**Kick-off: enclosed linear axis module, two-metre class**

Machine builders want an enclosed linear axis module that they can bolt into their own lifts, gantries and feeders and drive with their own servo motor. We sell it without a motor. Expect 300 a year at a middle price: cost matters, but not ahead of reliable running.

**Work**
- Stroke 2,050 mm.
- Carries 80 kg upright or 200 kg (1,960 N) lying flat, bolted down along its length.
- At least 1.1 m/s at the motor's rated speed; 2 m/s² with the full load upright.
- Repeats within 0.1 mm.
- End stops take a run-in at set-up speed, 0.5 m/s, with the rated load.

**Room**
- Length up to 3,100 mm; table up to 160 mm above the mounting face.
- Up to 410 mm across, including everything up to the motor's face.
- Up to 70 kg.

**Fits to**
- Motor: 80 mm frame, pilot 70 mm, four M6 on a 90 mm circle, shaft 19 x 40 mm; 4 N m continuous, 12 N m peak, 3,000 rpm. For upright use it has a 5 N m holding brake.
- Machine bed: M8 screws in two rows 105 mm apart, at any point along the body.
- Cabinet: 24 V DC; two end-of-travel signals and a home signal through one M12 plug. Provide an earth point.

**Surroundings**
- Workshop dust and fine chips, no jets of liquid. 5 to 35 °C, set up at 20 °C.
- The guides must be greased without taking the module off the machine.

We have our own sheet-metal, grinding, milling, turning and assembly shops, and regular suppliers of castings, mouldings, forgings, profiles, gears, coatings and catalogue parts.

# The design

**Design decisions**

**1. Lifting sets the drive force.** I allow 6 kg for the carriage. Upright, 86 kg x 9.81 = 844 N at steady speed, and 86 x 11.81 = 1,016 N at 2 m/s². Lying flat, 200 kg loads the guides more but the drive less.

**2. A toothed belt moves the carriage.**
- A 32 mm ball screw over a 2.4 m span whirls at about 900 rpm. Reaching 1.1 m/s below that needs a lead above 70 mm, far from a standard screw.
- A rack would put motor, gearbox and power cables on the moving carriage.
- A steel-corded polyurethane belt, 8 mm pitch and 50 mm wide, has neither problem, and the motor stands still.

**3. Pulley and reduction are chosen together.** A 32-tooth pulley moves the carriage 256 mm a turn, at a pitch radius of 40.7 mm. Forty teeth would add 20 mm to the height and put the table at 162 mm, over the limit.
- Steady torque is 844 x 0.0407 = 34.4 N m, so a 4 N m motor needs at least 8.6:1 before losses.
- For 1.1 m/s at 3,000 rpm the ratio may be 11.6:1 at most.
- A catalogue 10:1 planetary gearbox, size 90, fits between. It is rated at 50 N m; acceleration asks 41.4. I rate the drive at 43 N m, or 1,055 N at the belt.

**4. The belt's pull stays off the gearbox.** I set 1,600 N in each run at 20 °C and estimate 1,920 N at 35 °C, since the body outgrows the belt's cords. The pulley shaft can then see 2 x 1,920 + 1,055 = 4,895 N. Hanging the pulley on the gearbox would save width but load its output bearing. I give the shaft two 6205 bearings in a milled drive block, about 2.4 kN each against a rating near 14 kN. One bearing is located and the other floats. A 60 N m jaw coupling joins shaft and gearbox inside a 92 mm housing. The width comes to 365 mm, so there is room for it.

**5. The belt is tensioned at the far end.** The idler runs on two 6204 bearings in a milled yoke. One M10 screw in line with the belt draws the yoke along two 10 mm pins, which keep the axle parallel to the drive shaft. Two set screws lock it.
- Near the far end of travel almost half the load adds to each run over the idler: 2 x (1,600 + 500) = 4,200 N at 20 °C, and 4,840 N at 35 °C. That is 83 MPa in the M10 screw (58 mm²), before the lock screws' push.
- Near the drive end almost all the load comes off the slack side, which keeps about 1,600 − 1,030 = 570 N at 20 °C.
- Belt tension presses both end pieces onto the body instead of pulling on their bolts.

**6. One hollow profile is frame, enclosure and guide bed.** The body is 140 x 118 x 2,615 mm in 6063-T6. Steel would bring a body of about 30 kg near 90 kg.
- Two size 20 ball rails lie inside, 70 mm apart, away from the chips. The return belt has its own chamber beneath them.
- Lying flat, each of the four blocks carries 206 x 9.81 / 4 = 505 N, against ratings above 10 kN.
- Rail screws go into steel nut bars, not aluminium threads.
- Slots for M8 square nuts, 105 mm apart, run the whole length of the body. The nuts enter at the drive end, through two pockets in the drive block's underside. Windows in the body would keep screws out of its last 36.5 mm at each end, 30 mm of window and half a nut, so I accept more milling in the block.

**7. The carriage is split round the belt.** A saddle joins the blocks, which stand 240 mm apart. The table's two walls reach down to it through the opening, with the belt between them. With its centre at the table's face, the load hangs 46 mm outside the belt: 785 N x 46 / 240 = 150 N on a pair of blocks. Every further 100 mm adds about 330 N. Toothed clamps, eight teeth each, hold the belt's ends.

**8. The opening closes behind the carriage.** Low bellows fold to about an eighth of their full length, so 2,090 / 7 = 299 mm at each end. Of these 598 mm, 165 mm is free already; the module would still grow to about 3,200 mm, which is too long. Instead a magnetic stainless strip, 96 x 0.15 mm, lies on two magnet strips and rises through the table.
- Bent round a 12 mm roller it would see 200,000 x 0.15 / 12 = 2,500 MPa. So at 20 °C it stands in a free arch of at least 358 mm radius, at 42 MPa; the rollers only guide it.
- Aluminium outgrows the strip by about 0.034 mm per kelvin over 2.63 m. Clamping it 0.8 mm slack covers about 23 K of warming.
- Felt wipers in the carriage's sloping ends clean it and press it down.

**9. Nothing electric moves.** Three slot sensors sit in a side slot and a flag on the table passes through them. The limits trip 5 mm beyond the stroke; polyurethane buffers stop the saddle at 20 mm. Leads run to a distributor with the M12 plug, the long one in a covered slot. An M5 screw with a serrated washer on the drive block takes the earth wire.

**10. Grease enters by one plugged hole.** It sits at mid-length. The carriage is driven so that each of the four nipples in turn faces it. The inner pair is reached between the nearer blocks.

**Making, at 300 a year**
- Body: extruded, since 785 m of profile a year carries a die. The mounting pads are skimmed first; both rail seats and the shoulder are then cut in one set-up on them.
- Drive block, yoke, end plate, cap, saddle, table, belt clamps and coupling housing: milled 6061-T6, with pocket corners rounded for the cutter.
- Pulleys: toothed aluminium bar, turned and hard anodised. Their flanges are spun.
- Shaft, idler axle and spacers: turned and ground steel.
- Bearing cover and buffer posts: turned aluminium. Roller pins: turned stainless steel.
- Nut bars and sensor nuts: sawn, drilled and tapped steel.
- Lid, clamp plates, strip clamps, cover, roller frames and flag: laser-cut, the last two bent.
- Carriage ends: milled acetal. Rollers: turned acetal. Wipers: die-cut felt.
- Bought: rails and blocks, gearbox, coupling, belt, strip, magnets, bearings, buffers, sensors and fasteners.

**Assembly**
1. Slide in nut bars, rails and sensor nuts. Screw one rail down against its shoulder; leave the other loose. Glue in the magnets.
2. Run the carriage on. It draws the second rail parallel, and each screw is tightened as it is uncovered.
3. Set the pulley, at 140 °C, in the drive block and push the shaft through. Fit bearings, circlips and cover, then bolt the block on.
4. Build the idler in its yoke on the end plate and bolt it on.
5. Clamp the belt, tension it and lock the yoke. Close the drive block with its lid.
6. Fit lifting rollers, strip, carriage ends and cover. Set and clamp the strip.
7. Fit the cap, coupling, housing, gearbox, sensors and flag.

For later tensioning, two screws free the cap.

**Check against the brief**

One need is missed, by 6.5 mm at each end of the body, as given under the M8 screws. Upright use needs the fall guard named under the first trade-off.
- Stroke 2,050 mm: met, with 20 mm beyond at each end.
- 80 kg upright: not yet shown for the drive; 34.4 N m steady is about 3.7 N m at the motor with 6% losses, against 4 N m continuous. That 6% is a guess: the losses of gearbox, belt, guides and wipers must be worked out, and may come to 14% at most.
- 200 kg lying: met for the guides, with the load central; 505 N a block against more than 10 kN.
- Speed: met, 1.28 m/s at 3,000 rpm against 1.1.
- 2 m/s²: met as a short-time load, about 4.4 N m at the motor, or 4.8 with 14% losses, against the 6 N m that the coupling allows.
- Repeatability 0.1 mm: to be tested. Five arcminutes of gearbox backlash is 0.06 mm at the belt.
- Length 2,770 of 3,100, width 365 of 410, table height 142 of 160 mm: met.
- Mass: met on an estimate of 61 kg, of 70 allowed.
- Motor, M12 and 24 V interfaces: met; the adapter has the 70 mm pilot, four M6 on 90 mm and a 19 mm bore that takes the 40 mm shaft. Earth continuity: to be tested; if the anodising insulates block from body, their contact faces must be left bare.
- M8 screws at any point along the body: missed over the last 6.5 mm at each end, half a nut; met between them. We ask the buyer whether it will do.
- Run-in at 0.5 m/s: to be tested; lying flat it is 206 x 0.5² / 2 = 26 J for the moving mass alone. The motor's push and its rotor's inertia must first be added, and the total compared with what two buffers can absorb.
- Dust and 5 to 35 °C: to be tested. At 15 K colder I estimate 250 N left in the slack belt.
- Greasing in place: met, with a needle over 100 mm long for the far rail.
- Price: not costed; suppliers' prices and our shop times must be added up before release.

**Trade-offs I accept, upright only with a fall guard**
- The module has no brake. The motor's 5 N m brake holds the load, which asks 3.4 N m there, but not if the belt breaks. For upright use the machine must have a fall guard of its own that then catches the table with its full load, and the instructions that we ship with every module demand it; whatever part of it rides on the table counts in the 80 kg.
- The buffers do not cover a crash at working speed, and the limit sensors trip only 15 mm before them. The servo must stop the carriage at its own software limits.
- The drive must limit the motor to 6 N m, or the coupling's 60 N m is exceeded; the motor's full 12 N m would also pass the gearbox's 100 N m peak. I accept this only if the buyer confirms that the limit can be relied on. If not, coupling, gearbox and belt drive must grow.
- The gearbox screws need a ball-ended driver tilted 10 degrees.
- Only their press fit holds the yoke's guide pins, so the end plate's holes are reamed 0.02 mm under size.

design.py (build123d, millimetres) builds the pieces and their assembly, and ends with product, the parts list, where each made piece names the folder of its shop programs. Its other words: bodies: what moves as one, the first standing still; joins: how the copies of a body hold; joints: a tree, each at 0 in the pose drawn; holds_by: the pair that keeps a setting, or hand, or load; flexible: thin and springy; stops: copies that meet at the end of a range; couples: gears, screws, belts and cables; cables: drawn only; order: each copy with the way it comes from, and how far; show: about six seconds of the product at work; stands: false if it is held, hung or bolted down; mounted: what a wall, door or bench holds; bends: pressed aside as the other moves; carries: the load of its use; yearly: how many are made in a year; spec: the ratings, loads, sizes and flows of such a product; tools: tool points with their payload; unit: two parts of one bought reducer or screw; tolerances: datums, sizes and fits that matter, by piece. Part 1 of 3:

FILE: design.py
"""Enclosed belt-driven linear module, size 140: 256 mm a turn, 2050 mm stroke, with a bought size 90 planetary gearbox, sold without a motor."""
from math import atan2, cos, degrees, hypot, pi, radians, sin, tan
from typing import NamedTuple

from build123d import *


def four(a, b):
    return [(i * a, j * b) for i in (-1, 1) for j in (-1, 1)]


def pair(a, b):
    return [(-a, b), (a, b)]


def ring(circle, count, first=0):
    return [(circle / 2 * cos(radians(first + 360 * k / count)), circle / 2 * sin(radians(first + 360 * k / count))) for k in range(count)]


# ---------------------------------------------------------------- workshop standards
PITCH = {3: 0.5, 4: 0.7, 5: 0.8, 6: 1.0, 8: 1.25, 10: 1.5}
CORE = {3: 2.5, 4: 3.3, 5: 4.2, 6: 5.0, 8: 6.8, 10: 8.5}
CLEARANCE = {3: 3.4, 4: 4.5, 5: 5.5, 6: 6.6, 8: 9.0, 10: 11.0}
COUNTERBORE = {3: 6.5, 4: 8.0, 5: 9.5, 6: 11.0, 8: 14.0, 10: 18.0}
HEX_KEY = {3: 2.5, 4: 3, 5: 4, 6: 5, 8: 6, 10: 8}
LEAD = 0.5  # lead-in chamfer on bores, pilots and shaft ends
SLIP = 0.03  # play of a pilot or a hub, taken off the shaft
BEARINGS = {"6205": (25, 52, 15, 33.6), "6204": (20, 47, 14, 28.6)}  # bore, outside, width, inner ring
SHAFT_GROOVE, SHAFT_CLIP = (23.9, 1.3), 1.2  # DIN 471, 25: groove diameter and width; ring
BORE_GROOVE, BORE_CLIP = {47: (49.5, 1.85), 52: (55, 2.15)}, {47: 1.75, 52: 2.0}  # DIN 472
KEYS = {8: (7, 40, 4.0, 3.3), 6: (6, 25, 3.5, 2.8)}  # DIN 6885 A by width: height, length, depth in the shaft, in the hub
DOWEL, DOWEL_LENGTH = 6, 20
DOWEL_FLOAT, DOWEL_DEPTH = 1.5, DOWEL_LENGTH / 2 + 1  # of two dowels the first enters a hole, the second a slot
WAYS = {"+X": (1, 0, 0), "-X": (-1, 0, 0), "+Y": (0, 1, 0), "-Y": (0, -1, 0), "+Z": (0, 0, 1), "-Z": (0, 0, -1)}


class Holes(NamedTuple):
    """Like holes in one face: the way that it looks, its level, and the other two coordinates of each hole."""
    kind: str
    side: str
    level: float
    spots: list
    d: float
    depth: float
    through: bool = False
    sink: tuple = (0, 0)

    def mouths(self):
        k = "XYZ".index(self.side[1])
        return [Vector(*spot[:k], self.level, *spot[k:]) for spot in self.spots]

    def places(self, out=0):
        way = Vector(WAYS[self.side])
        return [Plane(mouth + way * out, z_dir=way).location for mouth in self.mouths()]

    def drilled(self):
        return self.depth + (0 if self.through else {"tap": 3 * PITCH.get(self.d, 0), "ream": 0.5, "drill": 0}[self.kind])


def clear(side, level, spots, screw, depth, sink=0):
    return Holes("drill", side, level, spots, CLEARANCE[screw], depth, True, (COUNTERBORE[screw], sink) if sink else (0, 0))


def tapped(side, level, spots, screw, depth, through=False):
    return Holes("tap", side, level, spots, screw, depth, through)


def reamed(side, level, spots, d, depth, through=False):
    return Holes("ream", side, level, spots, d, depth, through)


# ---------------------------------------------------------------- main sizes
WIDTH, BODY_HEIGHT, BODY_LENGTH = 140, 118, 2615
BLOCK_HEIGHT, BLOCK_LENGTH = 125, 135
CAP_HEIGHT, CAP_LENGTH = 120, 20
PAD, BAND, EDGE = 1, 45, 2  # the mounting pads stand proud of a middle band, the block and the cap; corner chamfer
AXIS_Y, AXIS_Z, CENTRES = 55, 68, 2596  # drive pulley
HOME, STROKE, OVERTRAVEL = 352, 2050, 20
HALF, BODY_END, IDLER_Z = WIDTH / 2, BLOCK_LENGTH + BODY_LENGTH, AXIS_Z + CENTRES

# ---------------------------------------------------------------- body
BASE_SLOT_X, BASE_SLOT = 52.5, (8.5, 4, 13.6, 11)  # keeps M8 square nuts DIN 557 (13 across flats) from turning: mouth, lip, width, depth
NUT_SLOT_Y, NUT_SLOT = 24, (5.5, 2.5, 8.5, 7)  # likewise M5 square nuts DIN 562 (8 across flats)
CABLE_SLOT_Y, CABLE_SLOT = 76, (7, 2, 11, 7)
SENSOR_SLOT_Y, SENSOR_SLOT = 92, (4.5, 2, 8.6, 6)
WINDOW, WINDOW_RADIUS = (20, 30), 3.5  # M5 nuts enter the body's sides here, at both ends; M8 nuts enter from the drive block's underside
BASE_WINDOW_DEPTH, SIDE_WINDOW_DEPTH = 11.5, 7.5
SHOULDER, DIE_RADIUS = 6, 0.5  # chamfer toward the carriage; least radius of the die
OPENING, STRIP_RECESS, STRIP_Y, LIP_Y = 80, 98, 117, 112
MAGNET_X, MAGNET = 44.75, (5, 2)
MAGNET_GROOVE = (5.5, 2.3)
RAIL_X, RAIL_Y, RAIL_SLOT, RAIL_STOP = 35, 42, (6, 5, 12.6, 12), (3, 2.5)
ROOM = [(0, RAIL_Y), (54, RAIL_Y), (65, 51), (65, 64), (60, 68), (60, 98.5), (53, 98.5), (49.5, 102), (49.5, LIP_Y), (0, LIP_Y)]
RETURN_ROOM = [(0, 5), (39.5, 5), (39.5, 14), (43.5, 14), (43.5, 27), (25.5, 27), (25.5, 37), (0, 37)]
SIDE_ROOM = [(45, 30.5), (48, 25.5), (59.5, 25.5), (59.5, 32), (54.5, 37), (45, 37)]
LOW_PORT, HIGH_PORT, PORT_SLIT = (51, 18), (57, 106), 3.2  # screw ports for M8
PORTS, BODY_DOWELS = pair(*LOW_PORT) + pair(*HIGH_PORT), pair(61, 40)
IDLER_ROOM, IDLER_ROOM_RADIUS, IDLER_ROOM_FLOOR = (79, 138), 10.5, 26  # the web is cut away round the idler
BODY_HOLES = [holes for end in (("-Z", 0), ("+Z", BODY_LENGTH)) for holes in (tapped(*end, PORTS, 8, 22), reamed(*end, BODY_DOWELS, DOWEL, DOWEL_LENGTH / 2))]

# ---------------------------------------------------------------- guides
RAIL_LENGTH, RAIL_Z, RAIL_PITCH, RAIL_HOLES = 2460, 145, 60, 41
RAIL_SECTION = [(10, 0), (10, 4.5), (7, 7.5), (7, 10.5), (10, 13), (10, 15.5), (8, 17.5)]  # size 20 profile rail, ISO 12090
RAIL_HEIGHT = RAIL_SECTION[-1][1]
RAIL_SPOTS = [(0, (k - (RAIL_HOLES - 1) / 2) * RAIL_PITCH) for k in range(RAIL_HOLES)]
RAIL_SCREWS = Holes("drill", "+Z", RAIL_HEIGHT, RAIL_SPOTS, 6, RAIL_HEIGHT, True, (9.5, 8.5))
NUT_BAR = (12, 6)
NUT_BAR_HOLES = tapped("+Z", 0, RAIL_SPOTS, 5, NUT_BAR[1], True)
RUNNER_WIDTH, RUNNER_HEIGHT, RUNNER_GAP, RUNNER_STEEL, RUNNER_LENGTH = 44, 30, 4.6, 50.5, 77.5
RUNNER_HOLES = tapped("+Z", RUNNER_HEIGHT, four(16, 18), 5, 6)
NIPPLE_HEIGHT = 24
NIPPLE_HOLE = Holes("drill", "+Y", RUNNER_LENGTH / 2, [(0, NIPPLE_HEIGHT)], 6, 6)
GREASE_HOLE = Holes("drill", "-X", -HALF, [(RAIL_Y + NIPPLE_HEIGHT, BODY_LENGTH / 2)], 6, 11, True)  # each nipple is driven here to meet a needle nozzle
RUNNERS = four(RAIL_X, 120)

# ---------------------------------------------------------------- belt and pulleys, 8M
TEETH, BELT_PITCH, BELT_WIDTH, BELT_BACK, CORD = 32, 8, 50, 2.25, 0.686
PITCH_R = TEETH * BELT_PITCH / (2 * pi)
PULLEY_R, PULLEY_WIDTH = PITCH_R - CORD, 52
TOOTH_R, GROOVE_R, TOOTH_SINK, TOOTH_TIP = 2.4, 2.6, 0.95, 0.7
BELT_TEETH = round(2 * CENTRES / BELT_PITCH) + TEETH
PULLEY_BORE, SHRINK = 30, 0.05  # the drive pulley is shrunk onto its keyed seat, H7/u6
RIM_D, RIM_BORE, RIM_SHEET, RIM_SPOTS = 90, 52, 1.5, ring(61, 3, 180)
RIM_FLAT, RIM_FLARE, RIM_BEND = 81, 15, 4  # beyond the teeth a flange flares away from the belt: diameter, angle, inner radius
RIM_PILOT, RIM_LEAD, PULLEY_END = RIM_BORE - 0.2, 0.3, PULLEY_WIDTH / 2 + 1.2  # a step on each face of a pulley centres its flange
PULLEY_HOLES = [tapped("+Z", PULLEY_WIDTH / 2, RIM_SPOTS, 4, 10), tapped("-Z", -PULLEY_WIDTH / 2, RIM_SPOTS, 4, 10)]
RIM_HOLES = clear("+Z", RIM_SHEET, RIM_SPOTS, 4, RIM_SHEET)

# ---------------------------------------------------------------- drive block and shaft
POCKET, POCKET_RADIUS = (66, 98), 10.5
LID_RECESS, LID_RADIUS, LID_DEPTH, LID_SHEET, LID_Y = (130, 116), 8, 4.5, 2, 62
LID_SPOTS = pair(48, 38) + pair(48, 86)
DRIVE_BORE, DRIVE_BEARING_X = BEARINGS["6205"][1], 38  # inner faces of the bearings
DRIVE_BEARING_END = DRIVE_BEARING_X + BEARINGS["6205"][2]
HOUSING_PILOT, PILOT_LENGTH, PILOT_DEPTH = 64, 3, 3.5
HOUSING_SPOTS, COVER_SPOTS = four(29, 29), ring(64, 4, 45)
STRIP_SEAT, STRIP_SEAT_RADIUS, STRIP_SCREW_X, STRIP_SCREW_IN = (102, 20), 4.5, (-30, 0, 30), 8
BUFFER_SPOTS, BUFFER_D, BUFFER_LENGTH, BUFFER_STUD = pair(48, 79), 20, 25, 18
BLOCK_BOLTS = clear("-Z", LID_DEPTH, PORTS, 8, BLOCK_LENGTH - LID_DEPTH, 8.5)
BLOCK_LID_HOLES = tapped("-Z", LID_DEPTH, LID_SPOTS, 4, 10)
BLOCK_DOWEL_HOLE = reamed("+Z", BLOCK_LENGTH, BODY_DOWELS[:1], DOWEL, DOWEL_DEPTH)
BLOCK_BUFFER_HOLES = tapped("+Z", BLOCK_LENGTH, BUFFER_SPOTS, 6, BUFFER_STUD + 2)
BLOCK_HOUSING_HOLES = tapped("+X", HALF, [(AXIS_Y + a, AXIS_Z + b) for a, b in HOUSING_SPOTS], 6, 12)
BLOCK_COVER_HOLES = tapped("-X", -HALF, [(AXIS_Y + a, AXIS_Z + b) for a, b in COVER_SPOTS], 4, 10)
BLOCK_EARTH_HOLE = tapped("-X", -HALF, [(AXIS_Y, 120)], 5, 12)
EARTH_WASHER = (5.3, 10, 0.6)  # its teeth cut through the anodising; they are not drawn
BLOCK_STRIP_HOLES = tapped("+Y", STRIP_Y, [(x, BLOCK_LENGTH - STRIP_SCREW_IN) for x in STRIP_SCREW_X], 4, 9)
LID_HOLES = clear("+Z", LID_SHEET, [(x, y - LID_Y) for x, y in LID_SPOTS], 4, LID_SHEET)
COVER_FLANGE = 6
COVER_SPIGOT = HALF - DRIVE_BEARING_END - 0.2
COVER_OUTSIDE = [(76, -COVER_FLANGE, 0), (DRIVE_BORE - SLIP, 0, COVER_SPIGOT)]
COVER_INSIDE = [(45, 0, COVER_SPIGOT)]
COVER_HOLES = clear("-Z", -COVER_FLANGE, COVER_SPOTS, 4, COVER_FLANGE)
JOURNAL, STUB, COLLAR_D, COLLAR_END, HUB_X = 25, 20, 36, 33, 78
DRIVE_SHAFT = [(JOURNAL, -57, -DRIVE_BEARING_X), (PULLEY_BORE + SHRINK, -DRIVE_BEARING_X, PULLEY_END), (COLLAR_D, PULLEY_END, COLLAR_END),
               (32, COLLAR_END, DRIVE_BEARING_X), (JOURNAL, DRIVE_BEARING_X, 57), (23.5, 57, HUB_X), (STUB - SLIP, HUB_X, 107)]
DRIVE_SHAFT_GROOVES = [-DRIVE_BEARING_END - SHAFT_GROOVE[1], DRIVE_BEARING_END]
DRIVE_SHAFT_KEYS = [(8, PULLEY_BORE, 0), (6, STUB, 92.5)]  # width, seat, middle

# ---------------------------------------------------------------- idler, end plate and cap
IDLER_BORE, IDLER_BEARING_X = BEARINGS["6204"][1], 11
IDLER_SEAT = IDLER_BORE - 0.02  # N6: the outer rings turn under the load, so they are pressed in, with retaining compound
CLIP_SEAT = IDLER_BEARING_X - BORE_CLIP[IDLER_BORE]  # each outer ring stops on a circlip, which lies on this flank of its groove
IDLER_GROOVES = [-CLIP_SEAT - BORE_GROOVE[IDLER_BORE][1], CLIP_SEAT]
YOKE_WIDTH, YOKE_GAP, YOKE_HEIGHT, YOKE_NOSE, YOKE_THROAT, YOKE_BACK, YOKE_RADIUS, YOKE_CORNER, YOKE_LEAD = 78, 61, 44, 18, 50, 77, 6.5, 3, 1.5
AXLE_D, AXLE_LENGTH, AXLE_FLAT, AXLE_SCREW_X = 16, 77, (6, 1), 34.75
AXLE = [(AXLE_D - SLIP, -AXLE_LENGTH / 2, AXLE_LENGTH / 2)]
IDLER_SPACER = [(BEARINGS["6204"][0], -12, 0), (27, 0, 5.2)]  # pressed into an inner ring, it slides on the axle, with 0.6 of end play in the yoke
# One screw in line with the belt draws the yoke along two pins, which keep the axle parallel to the drive shaft. Of its 12 mm of travel the belt's stretch takes 3;
# at the end the yoke meets the end plate, with screw and pins 5 mm clear of the belt and the lock screws still under the cap.
GUIDE_PIN, GUIDE_SPOTS, LOCK_SPOTS, LOCK_LENGTH = (10, 45), pair(18, 0), [(0, -15), (0, 15)], 16
PIN_PRESS = 0.02  # the guide pins point at the belt through open holes and only their fit holds them, so the end plate is reamed this much under size
YOKE_TENSION_HOLE = tapped("+Z", YOKE_BACK, [(0, 0)], 10, YOKE_BACK - YOKE_THROAT, True)
YOKE_GUIDE_HOLE = reamed("+Z", YOKE_BACK, GUIDE_SPOTS[:1], GUIDE_PIN[0] + SLIP, YOKE_BACK - YOKE_THROAT, True)
YOKE_AXLE_HOLE = reamed("+X", YOKE_WIDTH / 2, [(0, 0)], AXLE_D, YOKE_WIDTH, True)
YOKE_SCREW_HOLE = tapped("+Y", YOKE_HEIGHT / 2, [(AXLE_SCREW_X, 0)], 4, (YOKE_HEIGHT - AXLE_D) / 2 + 0.5, True)
PLATE_WIDTH, PLATE_Y, PLATE_THICK, PLATE_RADIUS = 134, (4, STRIP_Y), 16, 5
CAP_PLAY, CAP_DEPTH, CAP_RADIUS, CAP_NOTCH = 0.1, 16.5, 4.5, 100
CAP_SPOTS = [(51, PLATE_THICK / 2), (69, PLATE_THICK / 2)]
PLATE_BOLTS = clear("+Z", PLATE_THICK, PORTS, 8, PLATE_THICK, 8.5)
PLATE_DOWEL_HOLE = reamed("-Z", 0, BODY_DOWELS[:1], DOWEL, DOWEL_DEPTH)
PLATE_PIN_HOLES = reamed("-Z", 0, [(x, AXIS_Y + y) for x, y in GUIDE_SPOTS], GUIDE_PIN[0] - PIN_PRESS, PLATE_THICK, True)
PLATE_TENSION_HOLE = clear("+Z", PLATE_THICK, [(0, AXIS_Y)], 10, PLATE_THICK, 10.5)
PLATE_LOCK_HOLES = tapped("+Z", PLATE_THICK, [(x, AXIS_Y + y) for x, y in LOCK_SPOTS], 6, PLATE_THICK, True)
PLATE_POST_HOLES = clear("+Z", PLATE_THICK, BUFFER_SPOTS, 6, PLATE_THICK, 6.5)
PLATE_STRIP_HOLES = tapped("+Y", STRIP_Y, [(x, STRIP_SCREW_IN) for x in STRIP_SCREW_X], 4, 9)
PLATE_CAP_HOLES = tapped("-X", -PLATE_WIDTH / 2, CAP_SPOTS, 4, 9)
CAP_HOLES = clear("-X", -HALF, CAP_SPOTS, 4, (WIDTH - PLATE_WIDTH) / 2)

# ---------------------------------------------------------------- carriage: x across, y along the stroke, z away from the body
SADDLE_Y, TABLE_Y = RAIL_Y + RUNNER_HEIGHT, BODY_HEIGHT + 1
SADDLE, SADDLE_THICK, SADDLE_CORNER = (116, 344), 14, 2
LUG, LUG_HEIGHT, LUG_SPOTS = (2 * RAIL_X - RUNNER_WIDTH, 50), 5, sorted({(0, y) for _, y in RUNNERS})  # the guide blocks lie against the flanks of two lugs
WALL_X, WALL, WALL_DEPTH = 32, (12, 200), TABLE_Y - SADDLE_Y - SADDLE_THICK  # the table's two walls reach through the opening, the belt between them
TABLE, TABLE_THICK, TABLE_EDGE = (136, 300), 23, 0.5
CHANNEL, CHANNEL_FLOOR, BRIDGE, BRIDGE_RADIUS, REBATE, REBATE_FLOOR = 100, 9.5, 108, 6.5, 104, 19.5  # the strip's way
BAR_X = 59
TABLE_SPOTS, TABLE_DOWELS = four(WALL_X, 20) + four(WALL_X, 60), [(WALL_X, -40), (WALL_X, 40)]
CLAMP_Y, CLAMP, CLAMP_SPOTS, CLAMP_PLATE = 136, (78, 64), four(WALL_X, 16), 4
CLAMP_THICK = AXIS_Y + PULLEY_R - SADDLE_Y - SADDLE_THICK
CLAMP_CHANNEL, CLAMP_LAND = BELT_WIDTH + 1, 2  # the plate seats on two lands, and squeezes the belt's back by a tenth
CLAMP_GROOVES = [(k - 3.5) * BELT_PITCH for k in range(8)]
LIFT_Y, LIFT_SEAT, PRESS_Y = 62, -4, 165  # rollers that raise the strip, their seats on the walls, and rollers that lay it down
ROLLER_D, ROLLER_BORE, ROLLER_LENGTH = 12, 5.2, 72
FRAME_SHEET, FRAME_GAP, FRAME_AXIS, FRAME_EAR, FRAME_TAIL, FRAME_LOW, FRAME_SCREW_X, FRAME_SCREW_Y = 1.5, 73, 8.5, 4.5, 15, 8, 30, 10
FRAME_HOLES = clear("+Z", FRAME_SHEET, pair(FRAME_SCREW_X, -FRAME_SCREW_Y), 3, FRAME_SHEET)
PIN_D, PIN_LENGTH, PIN_GROOVE, PIN_CLIP_X, PIN_CLIP = 5, 82, (4, 0.8), 38.3, 0.7  # DIN 6799, 4
ROLLER_PIN = [(PIN_D, -PIN_LENGTH / 2, PIN_LENGTH / 2)]
PIN_GROOVES = [-PIN_CLIP_X - PIN_GROOVE[1], PIN_CLIP_X]
NOSE_LENGTH, NOSE_SLOPE, NOSE_ANGLE, NOSE_SCREW_Z = 30, 16, 30, 6.5
NOSE_POCKET, NOSE_ROOF, NOSE_RADIUS, TONGUE = (98, 22), 12.7, 3.5, (92, 12)
WIPER_Y, WIPER_GROOVE, WIPER = 26, (94, 4, 3.5), (94.8, 4.8, 6)  # felt that wipes the strip and presses it onto the magnets
SHIELD, SHIELD_SHEET, SHIELD_SCREW = (103, 299), 1.5, (40, 6)
FLAG_SPOTS = pair(20, 9)
SADDLE_RUNNER_HOLES = clear("+Z", SADDLE_THICK, [(x + a, y + b) for x, y in RUNNERS for a, b in RUNNER_HOLES.spots], 5, SADDLE_THICK, 5.5)
SADDLE_CLAMP_HOLES = tapped("+Z", SADDLE_THICK, [(x, k * CLAMP_Y + y) for k in (-1, 1) for x, y in CLAMP_SPOTS], 6, SADDLE_THICK, True)
SADDLE_BOLTS = clear("-Z", 0, TABLE_SPOTS, 6, SADDLE_THICK, 6.5)
SADDLE_DOWELS = reamed("+Z", SADDLE_THICK, TABLE_DOWELS, DOWEL, DOWEL_LENGTH / 2)
TABLE_WALL_HOLES = tapped("-Z", -WALL_DEPTH, TABLE_SPOTS, 6, 15)
TABLE_DOWEL_HOLE = reamed("-Z", -WALL_DEPTH, TABLE_DOWELS[:1], DOWEL, DOWEL_DEPTH)
TABLE_FRAME_HOLES = tapped("+Z", LIFT_SEAT, four(FRAME_SCREW_X, LIFT_Y + FRAME_SCREW_Y), 3, 8)
TABLE_LOAD_HOLES = tapped("+Z", TABLE_THICK, four(BAR_X, 40) + four(BAR_X, 120), 8, 16)
TABLE_LOAD_DOWELS = reamed("+Z", TABLE_THICK, pair(BAR_X, 0), 8, 12)
TABLE_SIDE_HOLES = [tapped(side, k * TABLE[0] / 2, FLAG_SPOTS, 4, 9) for side, k in (("+X", 1), ("-X", -1))]
TABLE_END_HOLES = [tapped(side, k * TABLE[1] / 2, pair(BAR_X, NOSE_SCREW_Z), 4, 11) for side, k in (("+Y", 1), ("-Y", -1))]
CLAMP_HOLES = clear("+Z", CLAMP_THICK + CLAMP_LAND, CLAMP_SPOTS, 6, CLAMP_THICK + CLAMP_LAND)
CLAMP_PLATE_HOLES = clear("+Z", CLAMP_PLATE, CLAMP_SPOTS, 6, CLAMP_PLATE)
NOSE_BOLTS = clear("+Y", NOSE_LENGTH, pair(BAR_X, NOSE_SCREW_Z), 4, NOSE_LENGTH, 14)
NOSE_FRAME_HOLES = tapped("-Z", NOSE_ROOF, pair(FRAME_SCREW_X, PRESS_Y - TABLE[1] / 2 - FRAME_SCREW_Y), 3, 7.3)
NOSE_SHIELD_HOLES = tapped("+Z", REBATE_FLOOR, pair(SHIELD_SCREW[0], -SHIELD_SCREW[1]), 3, REBATE_FLOOR - NOSE_ROOF, True)
SHIELD_HOLES = clear("+Z", SHIELD_SHEET, four(SHIELD_SCREW[0], TABLE[1] / 2 - SHIELD_SCREW[1]), 3, SHIELD_SHEET)
POST_D, POST_LENGTH = 16, BODY_END - (HOME + STROKE + OVERTRAVEL + SADDLE[1] / 2 + BUFFER_LENGTH)
POST = [(POST_D, 0, POST_LENGTH)]
POST_HOLES = [tapped("+Z", POST_LENGTH, [(0, 0)], 6, 13), tapped("-Z", 0, [(0, 0)], 6, BUFFER_STUD + 2)]

# ---------------------------------------------------------------- cover strip
STRIP_WIDTH, STRIP_THICK, STRIP_CLAMP, STRIP_CLAMP_SHEET = 96, 0.15, (96, 14), 3
# The strip lies in a free arch through the carriage. Its ends are forked: it is drawn taut by hand, let back 0.8 and clamped.
# At 24 K warmer the arch is then drawn down onto the rollers (60 N, 220 MPa); at 26 K colder it has risen to 21, still under the table cover.
STRIP_CREST, STRIP_TAIL, STRIP_SETTING = 18, 4, 3  # height of the arch; the ends reach past the screws, and can be moved either way
LIFT_AXIS = TABLE_Y + LIFT_SEAT + FRAME_AXIS - STRIP_Y
STRIP_SCREW_Z = (BLOCK_LENGTH - STRIP_SCREW_IN, BODY_END + STRIP_SCREW_IN)
STRIP_CLAMP_HOLES = clear("+Z", STRIP_CLAMP_SHEET, [(x, 0) for x in STRIP_SCREW_X], 4, STRIP_CLAMP_SHEET)

# ---------------------------------------------------------------- sensors
FLAG_SHEET, FLAG_WIDTH, FLAG_UP, FLAG_JOG, FLAG_OFFSET, FLAG_DOWN = 1.5, 54, 7, 9, 8.25, 28
FLAG_HOLES = clear("+Z", FLAG_SHEET, [(0, a) for a, _ in FLAG_SPOTS], 4, FLAG_SHEET)
SENSOR_Z = [HOME - FLAG_WIDTH / 2 - 5, HOME + FLAG_WIDTH / 2, HOME + STROKE + FLAG_WIDTH / 2 + 5]  # lower limit, home, upper limit
SENSOR_EAR, SENSOR_BODY, SENSOR_GAP = (8, 26, 3), (19, 7, 14), (9, 5)
SENSOR_HOLES = clear("+Z", SENSOR_EAR[2], [(0, -9.5), (0, 9.5)], 3, SENSOR_EAR[2])
SENSOR_NUT = (8, 28, 3)
SENSOR_NUT_HOLES = tapped("+Z", 0, SENSOR_HOLES.spots, 3, SENSOR_NUT[2], True)
BOX_X, BOX_Z, BOX, SOCKET_X, SOCKET_DEPTH, PLUG_LENGTH = -23, 215, (58, 50, 20), (-30, -44, CABLE_SLOT_Y - SENSOR_SLOT_Y), 7, 24
BOX_HOLES = clear("+Z", BOX[2], SENSOR_HOLES.spots, 3, BOX[2], 5)
SLOT_COVER_Z, SLOT_COVER_GRIP = (400, 2380), 0.1  # its legs spring against the lips of the slot by this much

# ---------------------------------------------------------------- coupling and its housing
HOUSING_LENGTH, HOUSING_FLANGE, HOUSING_FOOT, FOOT_CORNER, HOUSING_BORE = 92, 12, 80, 5, 57
WAIST, NOTCH, NOTCH_RADIUS, NOTCH_FILLET, WAIST_CHAMFER, CHAMFER_RUN = 70, 21, 3, 2, 3, 58
FRAME_90, FRAME_CIRCLE, OUTPUT_PILOT, OUTPUT_SPOTS = 90, 120, 80, ring(100, 4, 45)  # size 90 gearbox flange
HOUSING_BOLTS = clear("+Z", HOUSING_FLANGE, HOUSING_SPOTS, 6, HOUSING_FLANGE)
HOUSING_ACCESS = clear("+Z", HOUSING_LENGTH, HOUSING_SPOTS, 6, HOUSING_FLANGE)  # for the driver
HOUSING_THREADS = tapped("+Z", HOUSING_LENGTH, OUTPUT_SPOTS, 6, HOUSING_FLANGE, True)
COUPLING_D, HUB_LENGTH, HUB_GAP, JAW_LENGTH, JAW_ANGLE, JAW_BORE, SPIDER_BORE = 55, 30, 18, 16, 25, 28, 22
HUB_SCREW, COLLAR_SCREW, SLIT = (19, 7), (16, 5), 1.5  # radius and seat of the cross screws

# ---------------------------------------------------------------- gearbox, bought complete: z from its mounting face toward the motor
GEARBOX_X, GEARBOX_LENGTH, FLANGE_THICK, BARREL_D, BARREL_END, CONE_END = HALF + HOUSING_LENGTH, 113, 10, 89, 86, 96
SCALLOP_R, SCALLOP_CIRCLE, SCALLOP_LENGTH, BARREL_LINE = 8, 101, 20, 0.6
MOTOR_PILOT, MOTOR_PILOT_DEPTH, MOTOR_SPOTS = 70, 5, ring(90, 4, 45)  # 80 mm frame servo: pilot 70 H7, 4 x M6 on PCD 90
MOTOR_SHAFT, MOTOR_BORE_DEPTH = 19, 42  # takes the shaft end 19 x 40 of IEC 60072, and shorter ones
RATIO = 10
DRUM_D, DRUM_Z, DRUM_PLAY, HUB_END = 47, (20, 65, 78), 0.1, 105
COLLAR, COLLAR_ROOM = (22, 42, 15), 50  # bore, outside, width; the screw's head swings in this diameter
COLLAR_Z, SHAFT_WAY = HUB_END - COLLAR[2] / 2, JOURNAL + 0.5
FLANGE_OUTSIDE = [(OUTPUT_PILOT - SLIP, -PILOT_LENGTH, 0), (FRAME_CIRCLE, 0, FLANGE_THICK)]
FLANGE_INSIDE = [(SHAFT_WAY, -PILOT_LENGTH, FLANGE_THICK)]
FLANGE_BOLTS = clear("+Z", FLANGE_THICK, OUTPUT_SPOTS, 6, FLANGE_THICK)
BARREL_OUTSIDE = [(BARREL_D, FLANGE_THICK, BARREL_END)]
BARREL_INSIDE = [(SHAFT_WAY, FLANGE_THICK, DRUM_Z[0] - DRUM_PLAY), (DRUM_D + DRUM_PLAY, DRUM_Z[0] - DRUM_PLAY, DRUM_Z[2] + DRUM_PLAY), (SHAFT_WAY, DRUM_Z[2] + DRUM_PLAY, BARREL_END)]
ADAPTER_INSIDE = [(COLLAR_ROOM, BARREL_END, HUB_END + 1), (21, HUB_END + 1, GEARBOX_LENGTH - MOTOR_PILOT_DEPTH), (MOTOR_PILOT, GEARBOX_LENGTH - MOTOR_PILOT_DEPTH, GEARBOX_LENGTH)]
ADAPTER_MOTOR_HOLES = tapped("+Z", GEARBOX_LENGTH, MOTOR_SPOTS, 6, 12)
ADAPTER_ACCESS = Holes("drill", "+X", FRAME_90 / 2, [(COLLAR_SCREW[0], COLLAR_Z)], 12, 36)  # for the collar's screw and its key
CARRIER = [(STUB - SLIP, -40, -6), (JOURNAL, -6, DRUM_Z[0]), (DRUM_D, DRUM_Z[0], DRUM_Z[1] - DRUM_PLAY)]
CARRIER_KEY = (6, STUB, -23)
HUB_OUTSIDE = [(DRUM_D, *DRUM_Z[1:]), (JOURNAL, DRUM_Z[2], HUB_END - COLLAR[2]), (COLLAR[0], HUB_END - COLLAR[2], HUB_END)]

UP, DOWN = (Align.CENTER, Align.CENTER, Align.MIN), (Align.CENTER, Align.CENTER, Align.MAX)
CUT = Mode.SUBTRACT


# ================================================================ features
def bore(*sets):
    """Cuts each set of holes into the piece that is being built."""
    for h in sets:
        with Locations(*h.places()):
            Cylinder(h.d / 2, h.depth, align=DOWN, mode=CUT)
            if h.drilled() > h.depth:
                Cylinder((CORE[h.d] if h.kind == "tap" else h.d - 0.2) / 2, h.drilled(), align=DOWN, mode=CUT)
            if h.sink[1]:
                Cylinder(h.sink[0] / 2, h.sink[1], align=DOWN, mode=CUT)
            if h.kind == "ream":
                Cone(h.d / 2, h.d / 2 + LEAD, LEAD, align=DOWN, mode=CUT)


def contour(steps, inside=False, lead=LEAD):
    """Points (r, z) along stepped diameters (d, from, to), with a chamfer on each edge that stands out."""
    points, sign = [], -1 if inside else 1
    for k, (d, start, end) in enumerate(steps):
        drops = [sign * (d - steps[n][0]) / 2 if 0 <= n < len(steps) else 2 * lead for n in (k - 1, k + 1)]
        a, b = (lead if drop >= 2 * lead else 0.3 if drop > 0.6 else 0 for drop in drops)
        points += [(d / 2 - sign * a, start)] * bool(a) + [(d / 2, start + a), (d / 2, end - b)] + [(d / 2 - sign * b, end)] * bool(b)
    return points


def section(outside, inside=()):
    """Half the section of a turned piece; what is not bored reaches the axis."""
    inside = list(inside) or [(0, outside[0][1]), (0, outside[-1][1])]
    with BuildSketch(Plane.XZ) as half:
        Polygon(*outside, *inside[::-1], align=None)
    return half.sketch


def groove(start, width, inner, outer):
    with BuildSketch(Plane.XZ) as half:
        with Locations((inner / 2, start)):
            Rectangle((outer - inner) / 2, width, align=Align.MIN)
    revolve(half.sketch, Axis.Z, mode=CUT)


def shaft_groove(start):
    groove(start, SHAFT_GROOVE[1], SHAFT_GROOVE[0], JOURNAL + 1)


def bore_groove(start, d):
    groove(start, BORE_GROOVE[d][1], d - 1, BORE_GROOVE[d][0])


def keyway(width, seat, middle):
    _, length, depth, _ = KEYS[width]
    with BuildSketch(Plane.YZ.offset(seat / 2 - depth)) as slot:
        with Locations((0, middle)):
            SlotOverall(length, width, rotation=90)
    extrude(slot.sketch, depth + 1, mode=CUT)


def mirrored(half):
    """A whole outline from its right half."""
    return [p for p in half if p[0]] + [(-x, y) for x, y in half[::-1] if x]


def t_slot(mouth, lip, width, depth):
    with BuildSketch() as slot:
        Polygon(*mirrored([(mouth / 2, -1), (mouth / 2, lip), (width / 2, lip), (width / 2, depth)]), align=None)
    return slot.sketch


def slab(width, y0, y1, corner):
    with BuildSketch() as plan:
        with Locations((0, (y0 + y1) / 2)):
            Rectangle(width, y1 - y0)
        chamfer(plan.vertices(), corner)
    return plan.sketch


def square_90():
    with BuildSketch() as plan:
        Rectangle(FRAME_90, FRAME_90)
        Circle(FRAME_CIRCLE / 2, mode=Mode.INTERSECT)
    return plan.sketch


def round_tooth(radius):
    """An 8M tooth or groove that points to -x from the belt's land at x = 0."""
    with BuildSketch() as tooth:
        with Locations((-TOOTH_SINK, 0)):
            Circle(radius)
            Rectangle(TOOTH_SINK + CLAMP_LAND + 1, 2 * radius, align=(Align.MIN, Align.CENTER))
    return tooth.sketch


def pulley_profile():
    with BuildSketch() as bar:
        Circle(PULLEY_R)
        with PolarLocations(PULLEY_R, TEETH):
            add(round_tooth(GROOVE_R), mode=CUT)
        fillet([v for v in bar.vertices() if hypot(v.X, v.Y) > PULLEY_R - 0.01], TOOTH_TIP)
    return bar.sketch


def body_profile(skim=0):
    """skim: stock that the die leaves on the mounting pads, on the rails' seats and on their shoulder."""
    with BuildSketch() as profile:
        Polygon(*mirrored([(BAND / 2, PAD), (BAND / 2, -skim), (HALF - EDGE - skim, -skim), (HALF, EDGE), (HALF, BODY_HEIGHT - SHOULDER), (HALF - SHOULDER, BODY_HEIGHT),
                           (STRIP_RECESS / 2, BODY_HEIGHT), (STRIP_RECESS / 2, STRIP_Y)]), align=None)
        for room in (ROOM, RETURN_ROOM):
            Polygon(*mirrored(room), align=None, mode=CUT)
        with Locations((0, LIP_Y)):
            Rectangle(OPENING, 2 * (BODY_HEIGHT - LIP_Y), mode=CUT)
        for k in (-1, 1):
            Polygon(*[(k * x, y) for x, y in SIDE_ROOM[::k]], align=None, mode=CUT)
            with Locations((k * BASE_SLOT_X, 0)):
                add(t_slot(*BASE_SLOT), mode=CUT)
            for y, sizes in ((NUT_SLOT_Y, NUT_SLOT), (CABLE_SLOT_Y, CABLE_SLOT), (SENSOR_SLOT_Y, SENSOR_SLOT)):
                with Locations(Location((k * HALF, y), k * 90)):
                    add(t_slot(*sizes), mode=CUT)
            if skim:
                with Locations((k * RAIL_X, RAIL_Y)):
                    Rectangle(2 * RAIL_SECTION[0][0], 2 * skim)
            with Locations(Location((k * RAIL_X, RAIL_Y), 180)):
                add(t_slot(*RAIL_SLOT), mode=CUT)
            with Locations((k * MAGNET_X, STRIP_Y)):
                Rectangle(MAGNET_GROOVE[0], 2 * MAGNET_GROOVE[1], mode=CUT)
            for (x, y), turn in ((LOW_PORT, 0), (HIGH_PORT, k * 90)):
                with Locations(Location((k * x, y), turn)):
                    Circle(CORE[8] / 2, mode=CUT)
                    Rectangle(PORT_SLIT, 9, align=(Align.CENTER, Align.MIN), mode=CUT)
        with Locations((RAIL_X + RAIL_SECTION[0][0] - skim, RAIL_Y)):  # the reference rail lies against this shoulder
            Rectangle(RAIL_STOP[0] + skim, RAIL_STOP[1], align=Align.MIN)
        skimmed = lambda v: v.Y < 0.01 or RAIL_Y - 0.01 < v.Y < RAIL_Y + RAIL_STOP[1] + 0.01 and abs(v.X) < RAIL_X + RAIL_SECTION[0][0] + 0.01
        fillet([v for v in profile.vertices() if len({e.geom_type for e in profile.edges() if v.distance_to(e) < 1e-6}) == 2
                or not skimmed(v) and hypot(abs(v.X) - BAND / 2, v.Y - PAD) > 0.01], DIE_RADIUS)
    return profile.sketch


def window(width, length, radius):
    """A pocket that is open at one end: it reaches length in from that end."""
    with BuildSketch() as plan:
        RectangleRounded(width, 2 * length, radius)
    return plan.sketch


def dowel_slot(spots, d=DOWEL):
    """Round the second dowel, pointing at the first."""
    (x0, y0), (x1, y1) = spots
    with BuildSketch() as plan:
        with Locations((x1, y1)):
            SlotOverall(d + DOWEL_FLOAT, d + SLIP, rotation=degrees(atan2(y1 - y0, x1 - x0)))
    return plan.sketch


def sleeve(outside, inside, length, lead=0.3):
    with BuildPart() as piece:
        revolve(section(contour([(outside, 0, length)], lead=lead), contour([(inside, 0, length)], True, lead)), Axis.Z)
    return piece.part


def flat_plate(size, thick, radius, holes):
    with BuildPart() as piece:
        with BuildSketch():
            RectangleRounded(*size, radius)
        extrude(amount=thick)
        bore(holes)
    return piece.part


def folded(points, thick, length):
    """A strip bent along points (x, z) of its middle, one thickness in the inner radius, centred on y."""
    with BuildPart() as piece:
        with BuildSketch(Plane.XZ):
            with BuildLine():
                FilletPolyline(*points, radius=1.5 * thick)
                offset(amount=thick / 2, kind=Kind.INTERSECTION)
            make_face()
        extrude(amount=length / 2, both=True)
    return piece.part


# ================================================================ made pieces
def make_body():
    with BuildPart() as body:
        extrude(body_profile(), BODY_LENGTH)
        for z in (0, BODY_LENGTH):
            for k in (-1, 1):
                with BuildSketch(Plane((k * HALF, NUT_SLOT_Y, z), x_dir=(0, 1, 0), z_dir=(k, 0, 0))):
                    add(window(*WINDOW, WINDOW_RADIUS))
                extrude(amount=-SIDE_WINDOW_DEPTH, mode=CUT)
        with BuildSketch(Plane((0, IDLER_ROOM_FLOOR, BODY_LENGTH), x_dir=(1, 0, 0), z_dir=(0, 1, 0))):
            add(window(*IDLER_ROOM, IDLER_ROOM_RADIUS))
        extrude(amount=AXIS_Y - IDLER_ROOM_FLOOR, mode=CUT)
        bore(*BODY_HOLES, GREASE_HOLE)
    return body.part


def make_nut_bar():
    with BuildPart() as bar:
        Box(NUT_BAR[0], RAIL_LENGTH, NUT_BAR[1], align=DOWN)
        bore(NUT_BAR_HOLES)
    return bar.part


def make_drive_block():
    axis = Plane((0, AXIS_Y, AXIS_Z), x_dir=(0, 1, 0), z_dir=(1, 0, 0))
    with BuildPart() as block:
        extrude(slab(WIDTH, PAD, BLOCK_HEIGHT, EDGE), BLOCK_LENGTH)
        with BuildSketch():
            with Locations((0, AXIS_Y)):
                RectangleRounded(*POCKET, POCKET_RADIUS)
        extrude(amount=BLOCK_LENGTH, mode=CUT)
        with BuildSketch():
            with Locations((0, LID_Y)):
                RectangleRounded(*LID_RECESS, LID_RADIUS)
        extrude(amount=LID_DEPTH, mode=CUT)
        with BuildSketch(Plane((0, STRIP_Y, BLOCK_LENGTH), x_dir=(1, 0, 0), z_dir=(0, 1, 0))):
            add(window(*STRIP_SEAT, STRIP_SEAT_RADIUS))
        extrude(amount=BLOCK_HEIGHT - STRIP_Y, mode=CUT)
        for k in (-1, 1):  # the M8 nuts pass from here into the body's slots
            with BuildSketch(Plane((k * BASE_SLOT_X, 0, BLOCK_LENGTH), x_dir=(1, 0, 0), z_dir=(0, -1, 0))):
                add(window(*WINDOW, WINDOW_RADIUS))
            extrude(amount=-BASE_WINDOW_DEPTH, mode=CUT)
        seats = contour([(DRIVE_BORE, -HALF, HALF - PILOT_DEPTH), (HOUSING_PILOT, HALF - PILOT_DEPTH, HALF)], True)
        revolve(axis * section(seats), Axis(axis.origin, axis.z_dir), mode=CUT)
        with Locations(axis.offset(-DRIVE_BEARING_X)):
            Cylinder(BORE_GROOVE[DRIVE_BORE][0] / 2, BORE_GROOVE[DRIVE_BORE][1], align=UP, mode=CUT)
        extrude(Plane.XY.offset(BLOCK_LENGTH) * dowel_slot(BODY_DOWELS), -DOWEL_DEPTH, mode=CUT)
        bore(BLOCK_BOLTS, BLOCK_LID_HOLES, BLOCK_DOWEL_HOLE, BLOCK_BUFFER_HOLES, BLOCK_HOUSING_HOLES, BLOCK_COVER_HOLES, BLOCK_EARTH_HOLE, BLOCK_STRIP_HOLES)
    return block.part


def make_block_lid():
    return flat_plate((LID_RECESS[0] - 1, LID_RECESS[1] - 1), LID_SHEET, LID_RADIUS, LID_HOLES)


def make_bearing_cover():
    with BuildPart() as cover:
        revolve(section(contour(COVER_OUTSIDE)), Axis.Z)
        d, floor, mouth = COVER_INSIDE[0]
        revolve(section([(d / 2, floor), *contour(COVER_INSIDE, True)[2:]]), Axis.Z, mode=CUT)
        bore(COVER_HOLES)
    return cover.part


def make_drive_shaft():
    with BuildPart() as shaft:
        revolve(section(contour(DRIVE_SHAFT)), Axis.Z)
        for z in DRIVE_SHAFT_GROOVES:
            shaft_groove(z)
        for key in DRIVE_SHAFT_KEYS:
            keyway(*key)
    return shaft.part


def pulley_blank(seat):
    """The toothed body with the pilots of its flanges, bored through."""
    with BuildPart() as pulley:
        extrude(pulley_profile(), PULLEY_WIDTH / 2, both=True)
        revolve(section(contour([(RIM_PILOT, -PULLEY_END, PULLEY_END)], lead=RIM_LEAD)), Axis.Z)
        revolve(section(contour([(seat, -PULLEY_END, PULLEY_END)], True)), Axis.Z, mode=CUT)
        bore(*PULLEY_HOLES)
    return pulley.part


def make_drive_pulley():
    with BuildPart() as pulley:
        add(pulley_blank(PULLEY_BORE))
        Box(PULLEY_BORE / 2 + KEYS[8][3], 8, 2 * PULLEY_END, align=(Align.MIN, Align.CENTER, Align.CENTER), mode=CUT)
    return pulley.part


def make_idler_pulley():
    with BuildPart() as pulley:
        add(pulley_blank(IDLER_SEAT))
        for z in IDLER_GROOVES:
            bore_groove(z, IDLER_BORE)
    return pulley.part


def flange_line(depth):
    """The section of a pulley flange at this depth under the face that the belt meets: its bore, the bend's start, middle and end, and its rim."""
    flare, radius = radians(RIM_FLARE), RIM_BEND + RIM_SHEET
    bend = [(RIM_FLAT / 2 + (radius - depth) * sin(a), radius - (radius - depth) * cos(a)) for a in (0, flare / 2, flare)]
    run = RIM_D / 2 - RIM_FLAT / 2 - radius * sin(flare)
    return [(RIM_BORE / 2, depth), *bend, (bend[-1][0] + run, bend[-1][1] + run * tan(flare))]


def make_pulley_flange():
    faces = flange_line(0), flange_line(RIM_SHEET)
    with BuildPart() as flange:
        with BuildSketch(Plane.XZ):
            with BuildLine():
                for points in faces:
                    Line(*points[:2])
                    ThreePointArc(*points[1:4])
                    Line(*points[3:])
                for k in (0, -1):
                    Line(faces[0][k], faces[1][k])
            make_face()
        revolve(axis=Axis.Z)
        bore(RIM_HOLES)
    return flange.part


def yoke_profile():
    with BuildSketch(Plane.XZ) as side:
        add(slab(YOKE_WIDTH, -YOKE_NOSE, YOKE_BACK, YOKE_CORNER))
        with Locations((0, -YOKE_NOSE)):
            add(window(YOKE_GAP, YOKE_NOSE + YOKE_THROAT, YOKE_RADIUS), mode=CUT)
            Polygon(*mirrored([(YOKE_GAP / 2 + YOKE_LEAD, 0), (YOKE_GAP / 2, YOKE_LEAD)]), align=None, mode=CUT)
    return side.sketch


def make_idler_yoke():
    with BuildPart() as yoke:
        extrude(yoke_profile(), YOKE_HEIGHT / 2, both=True)
        extrude(Plane.XY.offset(YOKE_BACK) * dowel_slot(GUIDE_SPOTS, GUIDE_PIN[0]), YOKE_THROAT - YOKE_BACK, mode=CUT)
        bore(YOKE_TENSION_HOLE, YOKE_GUIDE_HOLE, YOKE_AXLE_HOLE, YOKE_SCREW_HOLE)
    return yoke.part


def make_idler_axle():
    with BuildPart() as axle:
        revolve(section(contour(AXLE)), Axis.Z)
        with Locations((0, AXLE_D / 2 - AXLE_FLAT[1], AXLE_SCREW_X - AXLE_FLAT[0] / 2)):
            Box(AXLE_D, 2 * AXLE_FLAT[1], AXLE_D, align=(Align.CENTER, Align.MIN, Align.MIN), mode=CUT)
    return axle.part


def make_idler_spacer():
    with BuildPart() as spacer:
        revolve(section(contour(IDLER_SPACER), contour([(AXLE_D, IDLER_SPACER[0][1], IDLER_SPACER[1][2])], True)), Axis.Z)
    return spacer.part


def make_end_plate():
    with BuildPart() as plate:
        with BuildSketch():
            with Locations((0, sum(PLATE_Y) / 2)):
                RectangleRounded(PLATE_WIDTH, PLATE_Y[1] - PLATE_Y[0], PLATE_RADIUS)
        extrude(amount=PLATE_THICK)
        extrude(dowel_slot(BODY_DOWELS), DOWEL_DEPTH, mode=CUT)
        bore(PLATE_BOLTS, PLATE_DOWEL_HOLE, PLATE_PIN_HOLES, PLATE_TENSION_HOLE, PLATE_LOCK_HOLES, PLATE_POST_HOLES, PLATE_STRIP_HOLES, PLATE_CAP_HOLES)
    return plate.part


def make_end_cap():
    with BuildPart() as cap:
        extrude(slab(WIDTH, PAD, CAP_HEIGHT, EDGE), CAP_LENGTH)
        with BuildSketch():
            with Locations((0, sum(PLATE_Y) / 2)):
                RectangleRounded(PLATE_WIDTH + 2 * CAP_PLAY, PLATE_Y[1] - PLATE_Y[0] + 2 * CAP_PLAY, CAP_RADIUS)
            with Locations((0, CAP_HEIGHT)):
                Rectangle(CAP_NOTCH, 10)
        extrude(amount=CAP_DEPTH, mode=CUT)
        bore(CAP_HOLES)
    return cap.part


def make_buffer_post():
    with BuildPart() as post:
        revolve(section(contour(POST)), Axis.Z)
        bore(*POST_HOLES)
    return post.part


def make_saddle():
    with BuildPart() as saddle:
        extrude(slab(SADDLE[0], -SADDLE[1] / 2, SADDLE[1] / 2, SADDLE_CORNER), SADDLE_THICK)
        with Locations(*LUG_SPOTS):
            Box(*LUG, LUG_HEIGHT, align=DOWN)
        chamfer(saddle.edges().group_by(Axis.Z)[0], LEAD)
        bore(SADDLE_RUNNER_HOLES, SADDLE_CLAMP_HOLES, SADDLE_BOLTS, SADDLE_DOWELS)
    return saddle.part


def make_belt_clamp():
    with BuildPart() as clamp:
        Box(*CLAMP, CLAMP_THICK + CLAMP_LAND, align=UP)
        with Locations((0, 0, CLAMP_THICK)):
            Box(CLAMP_CHANNEL, CLAMP[1], CLAMP_LAND, align=UP, mode=CUT)
        with BuildSketch(Plane.YZ):
            with Locations(*[Location((y, CLAMP_THICK), 90) for y in CLAMP_GROOVES]):
                add(round_tooth(GROOVE_R))
        extrude(amount=CLAMP[0], both=True, mode=CUT)
        bore(CLAMP_HOLES)
    return clamp.part


def make_clamp_plate():
    return flat_plate(CLAMP, CLAMP_PLATE, 3, CLAMP_PLATE_HOLES)


def make_table():
    with BuildPart() as table:
        Box(*TABLE, TABLE_THICK, align=UP)
        chamfer(table.edges().filter_by(Axis.Y).group_by(Axis.Z)[-1], TABLE_EDGE)
        for width, floor in ((CHANNEL, CHANNEL_FLOOR), (REBATE, REBATE_FLOOR)):
            with Locations((0, 0, floor)):
                Box(width, TABLE[1], TABLE_THICK, align=UP, mode=CUT)
        with Locations(*pair(WALL_X, 0)):
            Box(*WALL, WALL_DEPTH, align=DOWN)
        with BuildSketch(Plane.XY.offset(LIFT_SEAT)):
            with Locations((0, -TABLE[1] / 2), (0, TABLE[1] / 2)):
                add(window(CHANNEL, (TABLE[1] - BRIDGE) / 2, BRIDGE_RADIUS))
        extrude(amount=TABLE_THICK - LIFT_SEAT, mode=CUT)
        extrude(Plane.XY.offset(-WALL_DEPTH) * dowel_slot(TABLE_DOWELS), DOWEL_DEPTH, mode=CUT)
        bore(TABLE_WALL_HOLES, TABLE_DOWEL_HOLE, TABLE_FRAME_HOLES, TABLE_LOAD_HOLES, TABLE_LOAD_DOWELS, *TABLE_SIDE_HOLES, *TABLE_END_HOLES)
    return table.part


def nose_plan():
    with BuildSketch() as plan:
        Rectangle(TABLE[0], NOSE_LENGTH, align=(Align.CENTER, Align.MIN))
        Rectangle(*TONGUE, align=(Align.CENTER, Align.MAX))
        fillet([v for v in plan.vertices() if abs(v.X) < TABLE[0] / 2 - 1], NOSE_RADIUS)
    return plan.sketch

def make_carriage_end():
    with BuildPart() as nose:
        with BuildSketch(Plane.YZ):
            Polygon((-TONGUE[1], NOSE_ROOF), (0, NOSE_ROOF), (0, 0), (NOSE_LENGTH, 0), (NOSE_LENGTH, TABLE_THICK - NOSE_SLOPE * tan(radians(NOSE_ANGLE))),
                    (NOSE_LENGTH - NOSE_SLOPE, TABLE_THICK), (0, TABLE_THICK), (0, REBATE_FLOOR), (-TONGUE[1], REBATE_FLOOR), align=None)
        extrude(amount=TABLE[0] / 2, both=True)
        extrude(nose_plan(), TABLE_THICK, mode=Mode.INTERSECT)
        extrude(window(*NOSE_POCKET, NOSE_RADIUS), NOSE_ROOF, mode=CUT)
        with BuildSketch():
            with Locations((0, WIPER_Y)):
                SlotOverall(*WIPER_GROOVE[:2])
        extrude(amount=WIPER_GROOVE[2], mode=CUT)
        bore(NOSE_BOLTS, NOSE_FRAME_HOLES, NOSE_SHIELD_HOLES)
    return nose.part


def make_wiper():
    with BuildPart() as wiper:
        with BuildSketch():
            SlotOverall(*WIPER[:2])
        extrude(amount=WIPER[2])
    return wiper.part


def make_table_cover():
    return flat_plate(SHIELD, SHIELD_SHEET, 2, SHIELD_HOLES)


def frame_ear():
    """Side view of a roller frame: y along the stroke, z up from its seat."""
    with BuildSketch() as ear:
        with BuildLine():
            Polyline((0, FRAME_AXIS + FRAME_EAR), (-FRAME_TAIL, FRAME_LOW), (-FRAME_TAIL, 0), (FRAME_EAR, 0), (FRAME_EAR, FRAME_AXIS))
            CenterArc((0, FRAME_AXIS), FRAME_EAR, 0, 90)
        make_face()
        with Locations((0, FRAME_AXIS)):
            Circle(ROLLER_BORE / 2, mode=CUT)
    return ear.sketch


def make_roller_frame():
    side, top = (FRAME_GAP + FRAME_SHEET) / 2, 2 * FRAME_AXIS
    with BuildPart() as frame:
        add(folded([(-side, top), (-side, FRAME_SHEET / 2), (side, FRAME_SHEET / 2), (side, top)], FRAME_SHEET, 2 * FRAME_TAIL))
        extrude(Plane.YZ * frame_ear(), FRAME_GAP, both=True, mode=Mode.INTERSECT)
        bore(FRAME_HOLES)
    return frame.part


def make_roller():
    return sleeve(ROLLER_D, ROLLER_BORE, ROLLER_LENGTH)


def make_roller_pin():
    with BuildPart() as pin:
        revolve(section(contour(ROLLER_PIN)), Axis.Z)
        for z in PIN_GROOVES:
            groove(z, PIN_GROOVE[1], PIN_GROOVE[0], PIN_D + 1)
    return pin.part


def make_strip_clamp():
    return flat_plate(STRIP_CLAMP, STRIP_CLAMP_SHEET, 2, STRIP_CLAMP_HOLES)


def make_flag():
    low, high, jog = FLAG_SHEET / 2, FLAG_SHEET / 2 + FLAG_OFFSET, FLAG_SHEET / 2 - FLAG_JOG
    with BuildPart() as flag:
        add(folded([(2 * FLAG_UP, low), (jog, low), (jog, high), (-2 * FLAG_DOWN, high)], FLAG_SHEET, FLAG_WIDTH))
        with Locations(((FLAG_UP - FLAG_DOWN) / 2, 0)):
            Box(FLAG_UP + FLAG_DOWN, FLAG_WIDTH, 2 * high, align=UP, mode=Mode.INTERSECT)
        bore(FLAG_HOLES)
    return flag.part


def make_sensor_nut():
    with BuildPart() as nut:
        Box(*SENSOR_NUT, align=DOWN)
        bore(SENSOR_NUT_HOLES)
    return nut.part


def make_coupling_housing():
    span = HOUSING_LENGTH - 2 * HOUSING_FLANGE
    with BuildPart() as notch:  # clears a screw head in each corner of the waist
        with BuildSketch(Plane.YZ.offset(NOTCH)):
            with Locations((NOTCH, HOUSING_LENGTH / 2)):
                RectangleRounded(WAIST, span, NOTCH_RADIUS, align=(Align.MIN, Align.CENTER))
        extrude(amount=WAIST / 2)
        fillet(notch.edges().group_by(Axis.X)[0], NOTCH_FILLET)
    with BuildPart() as bevel:
        with BuildSketch(Plane.YZ.offset(WAIST / 2)):
            with Locations(*pair(NOTCH + 1, HOUSING_LENGTH / 2)):
                SlotCenterToCenter(CHAMFER_RUN, 2 * (WAIST_CHAMFER + 1), rotation=90)
        extrude(amount=-WAIST_CHAMFER - 0.9, taper=45)
    with BuildPart() as housing:
        extrude(slab(HOUSING_FOOT, -HOUSING_FOOT / 2, HOUSING_FOOT / 2, FOOT_CORNER), HOUSING_FLANGE)
        Box(WAIST, WAIST, HOUSING_LENGTH, align=UP)
        extrude(Plane.XY.offset(HOUSING_LENGTH) * square_90(), -HOUSING_FLANGE)
        revolve(section(contour([(HOUSING_PILOT - SLIP, -PILOT_LENGTH, 1)])), Axis.Z)
        with PolarLocations(0, 4):
            add(notch.part, mode=CUT)
            add(bevel.part, mode=CUT)
        recess = HOUSING_LENGTH - PILOT_DEPTH
        revolve(section([(HOUSING_BORE / 2, -PILOT_LENGTH), (HOUSING_BORE / 2, recess), (OUTPUT_PILOT / 2, recess),
                         *contour([(OUTPUT_PILOT, recess, HOUSING_LENGTH)], True)[2:]]), Axis.Z, mode=CUT)
        bore(HOUSING_BOLTS, HOUSING_ACCESS, HOUSING_THREADS)
    return housing.part


# ================================================================ bought pieces
def make_screw(d, length):
    """ISO 4762."""
    head = {3: 5.5, 4: 7, 5: 8.5, 6: 10, 8: 13, 10: 16}[d]
    tip = min(0.12 * d, 0.6)
    with BuildPart() as screw:
        revolve(section([(d / 2 - tip, -length), (d / 2, tip - length), (d / 2, 0), (head / 2, 0), (head / 2, 0.9 * d), (0.45 * head, d)]), Axis.Z)
        with BuildSketch(Plane.XY.offset(d)):
            RegularPolygon(HEX_KEY[d] / 2, 6, major_radius=False)
        extrude(amount=-0.55 * d, mode=CUT)
    return screw.part


def make_button_screw(d, length):
    """ISO 7380."""
    tip = 0.12 * d
    with BuildPart() as screw:
        with BuildSketch(Plane.XZ):
            with BuildLine():
                Polyline((0.39 * d, 0.55 * d), (0, 0.55 * d), (0, -length), (d / 2 - tip, -length), (d / 2, tip - length), (d / 2, 0), (0.95 * d, 0), (0.95 * d, 0.08 * d))
                RadiusArc((0.95 * d, 0.08 * d), (0.39 * d, 0.55 * d), -1.1 * d)
            make_face()
        revolve(axis=Axis.Z)
        with BuildSketch(Plane.XY.offset(0.55 * d)):
            RegularPolygon({3: 2, 4: 2.5}[d] / 2, 6, major_radius=False)
        extrude(amount=-0.33 * d, mode=CUT)
    return screw.part


def make_set_screw(d, length):
    """ISO 4026."""
    with BuildPart() as screw:
        revolve(section([(0.4 * d, -length), (d / 2, 0.1 * d - length), (d / 2, 0)]), Axis.Z)
        with BuildSketch():
            RegularPolygon(d / 4, 6, major_radius=False)
        extrude(amount=-d / 2, mode=CUT)
    return screw.part


def make_dowel(d, length):
    """ISO 2338."""
    with BuildPart() as dowel:
        revolve(section(contour([(d, 0, length)], lead=0.6)), Axis.Z)
    return dowel.part


def make_washer(inside, outside, thick):
    with BuildPart() as washer:
        Cylinder(outside / 2, thick, align=UP)
        Cylinder(inside / 2, thick, align=UP, mode=CUT)
    return washer.part


def make_inner_ring(size):
    d, _, width, middle = BEARINGS[size]
    with BuildPart() as race:
        revolve(section([(middle / 2, 0), (middle / 2, width)], contour([(d, 0, width)], True, 0.6)), Axis.Z)
    return race.part


def make_outer_ring(size):
    _, d, width, middle = BEARINGS[size]
    with BuildPart() as race:
        revolve(section(contour([(d, 0, width)], lead=0.6), [(middle / 2 + 0.3, 0), (middle / 2 + 0.3, width)]), Axis.Z)
    return race.part


def make_circlip(inside, outside, thick, lugs):
    """A split ring with two eyes on the circle lugs."""
    with BuildPart() as clip:
        with BuildSketch():
            Circle(outside / 2)
            Circle(inside / 2, mode=CUT)
            with Locations(*[(lugs / 2 * cos(a), lugs / 2 * sin(a)) for a in (-8 / lugs, 8 / lugs)]):
                Circle(2.2)
                Circle(1, mode=CUT)
            Rectangle(outside, 3, align=(Align.MIN, Align.CENTER), mode=CUT)
        extrude(amount=thick)
    return clip.part


def make_e_clip():
    with BuildPart() as clip:
        with BuildSketch():
            Circle(4.65)
            Circle(PIN_GROOVE[0] / 2, mode=CUT)
            Polygon((0, -1.6), (5, -2.4), (5, 2.4), (0, 1.6), align=None, mode=CUT)
        extrude(amount=PIN_CLIP)
    return clip.part


def make_key(width):
    height, length, _, _ = KEYS[width]
    with BuildPart() as key:
        with BuildSketch(Plane.YZ):
            SlotOverall(length, width, rotation=90)
        extrude(amount=height)
    return key.part
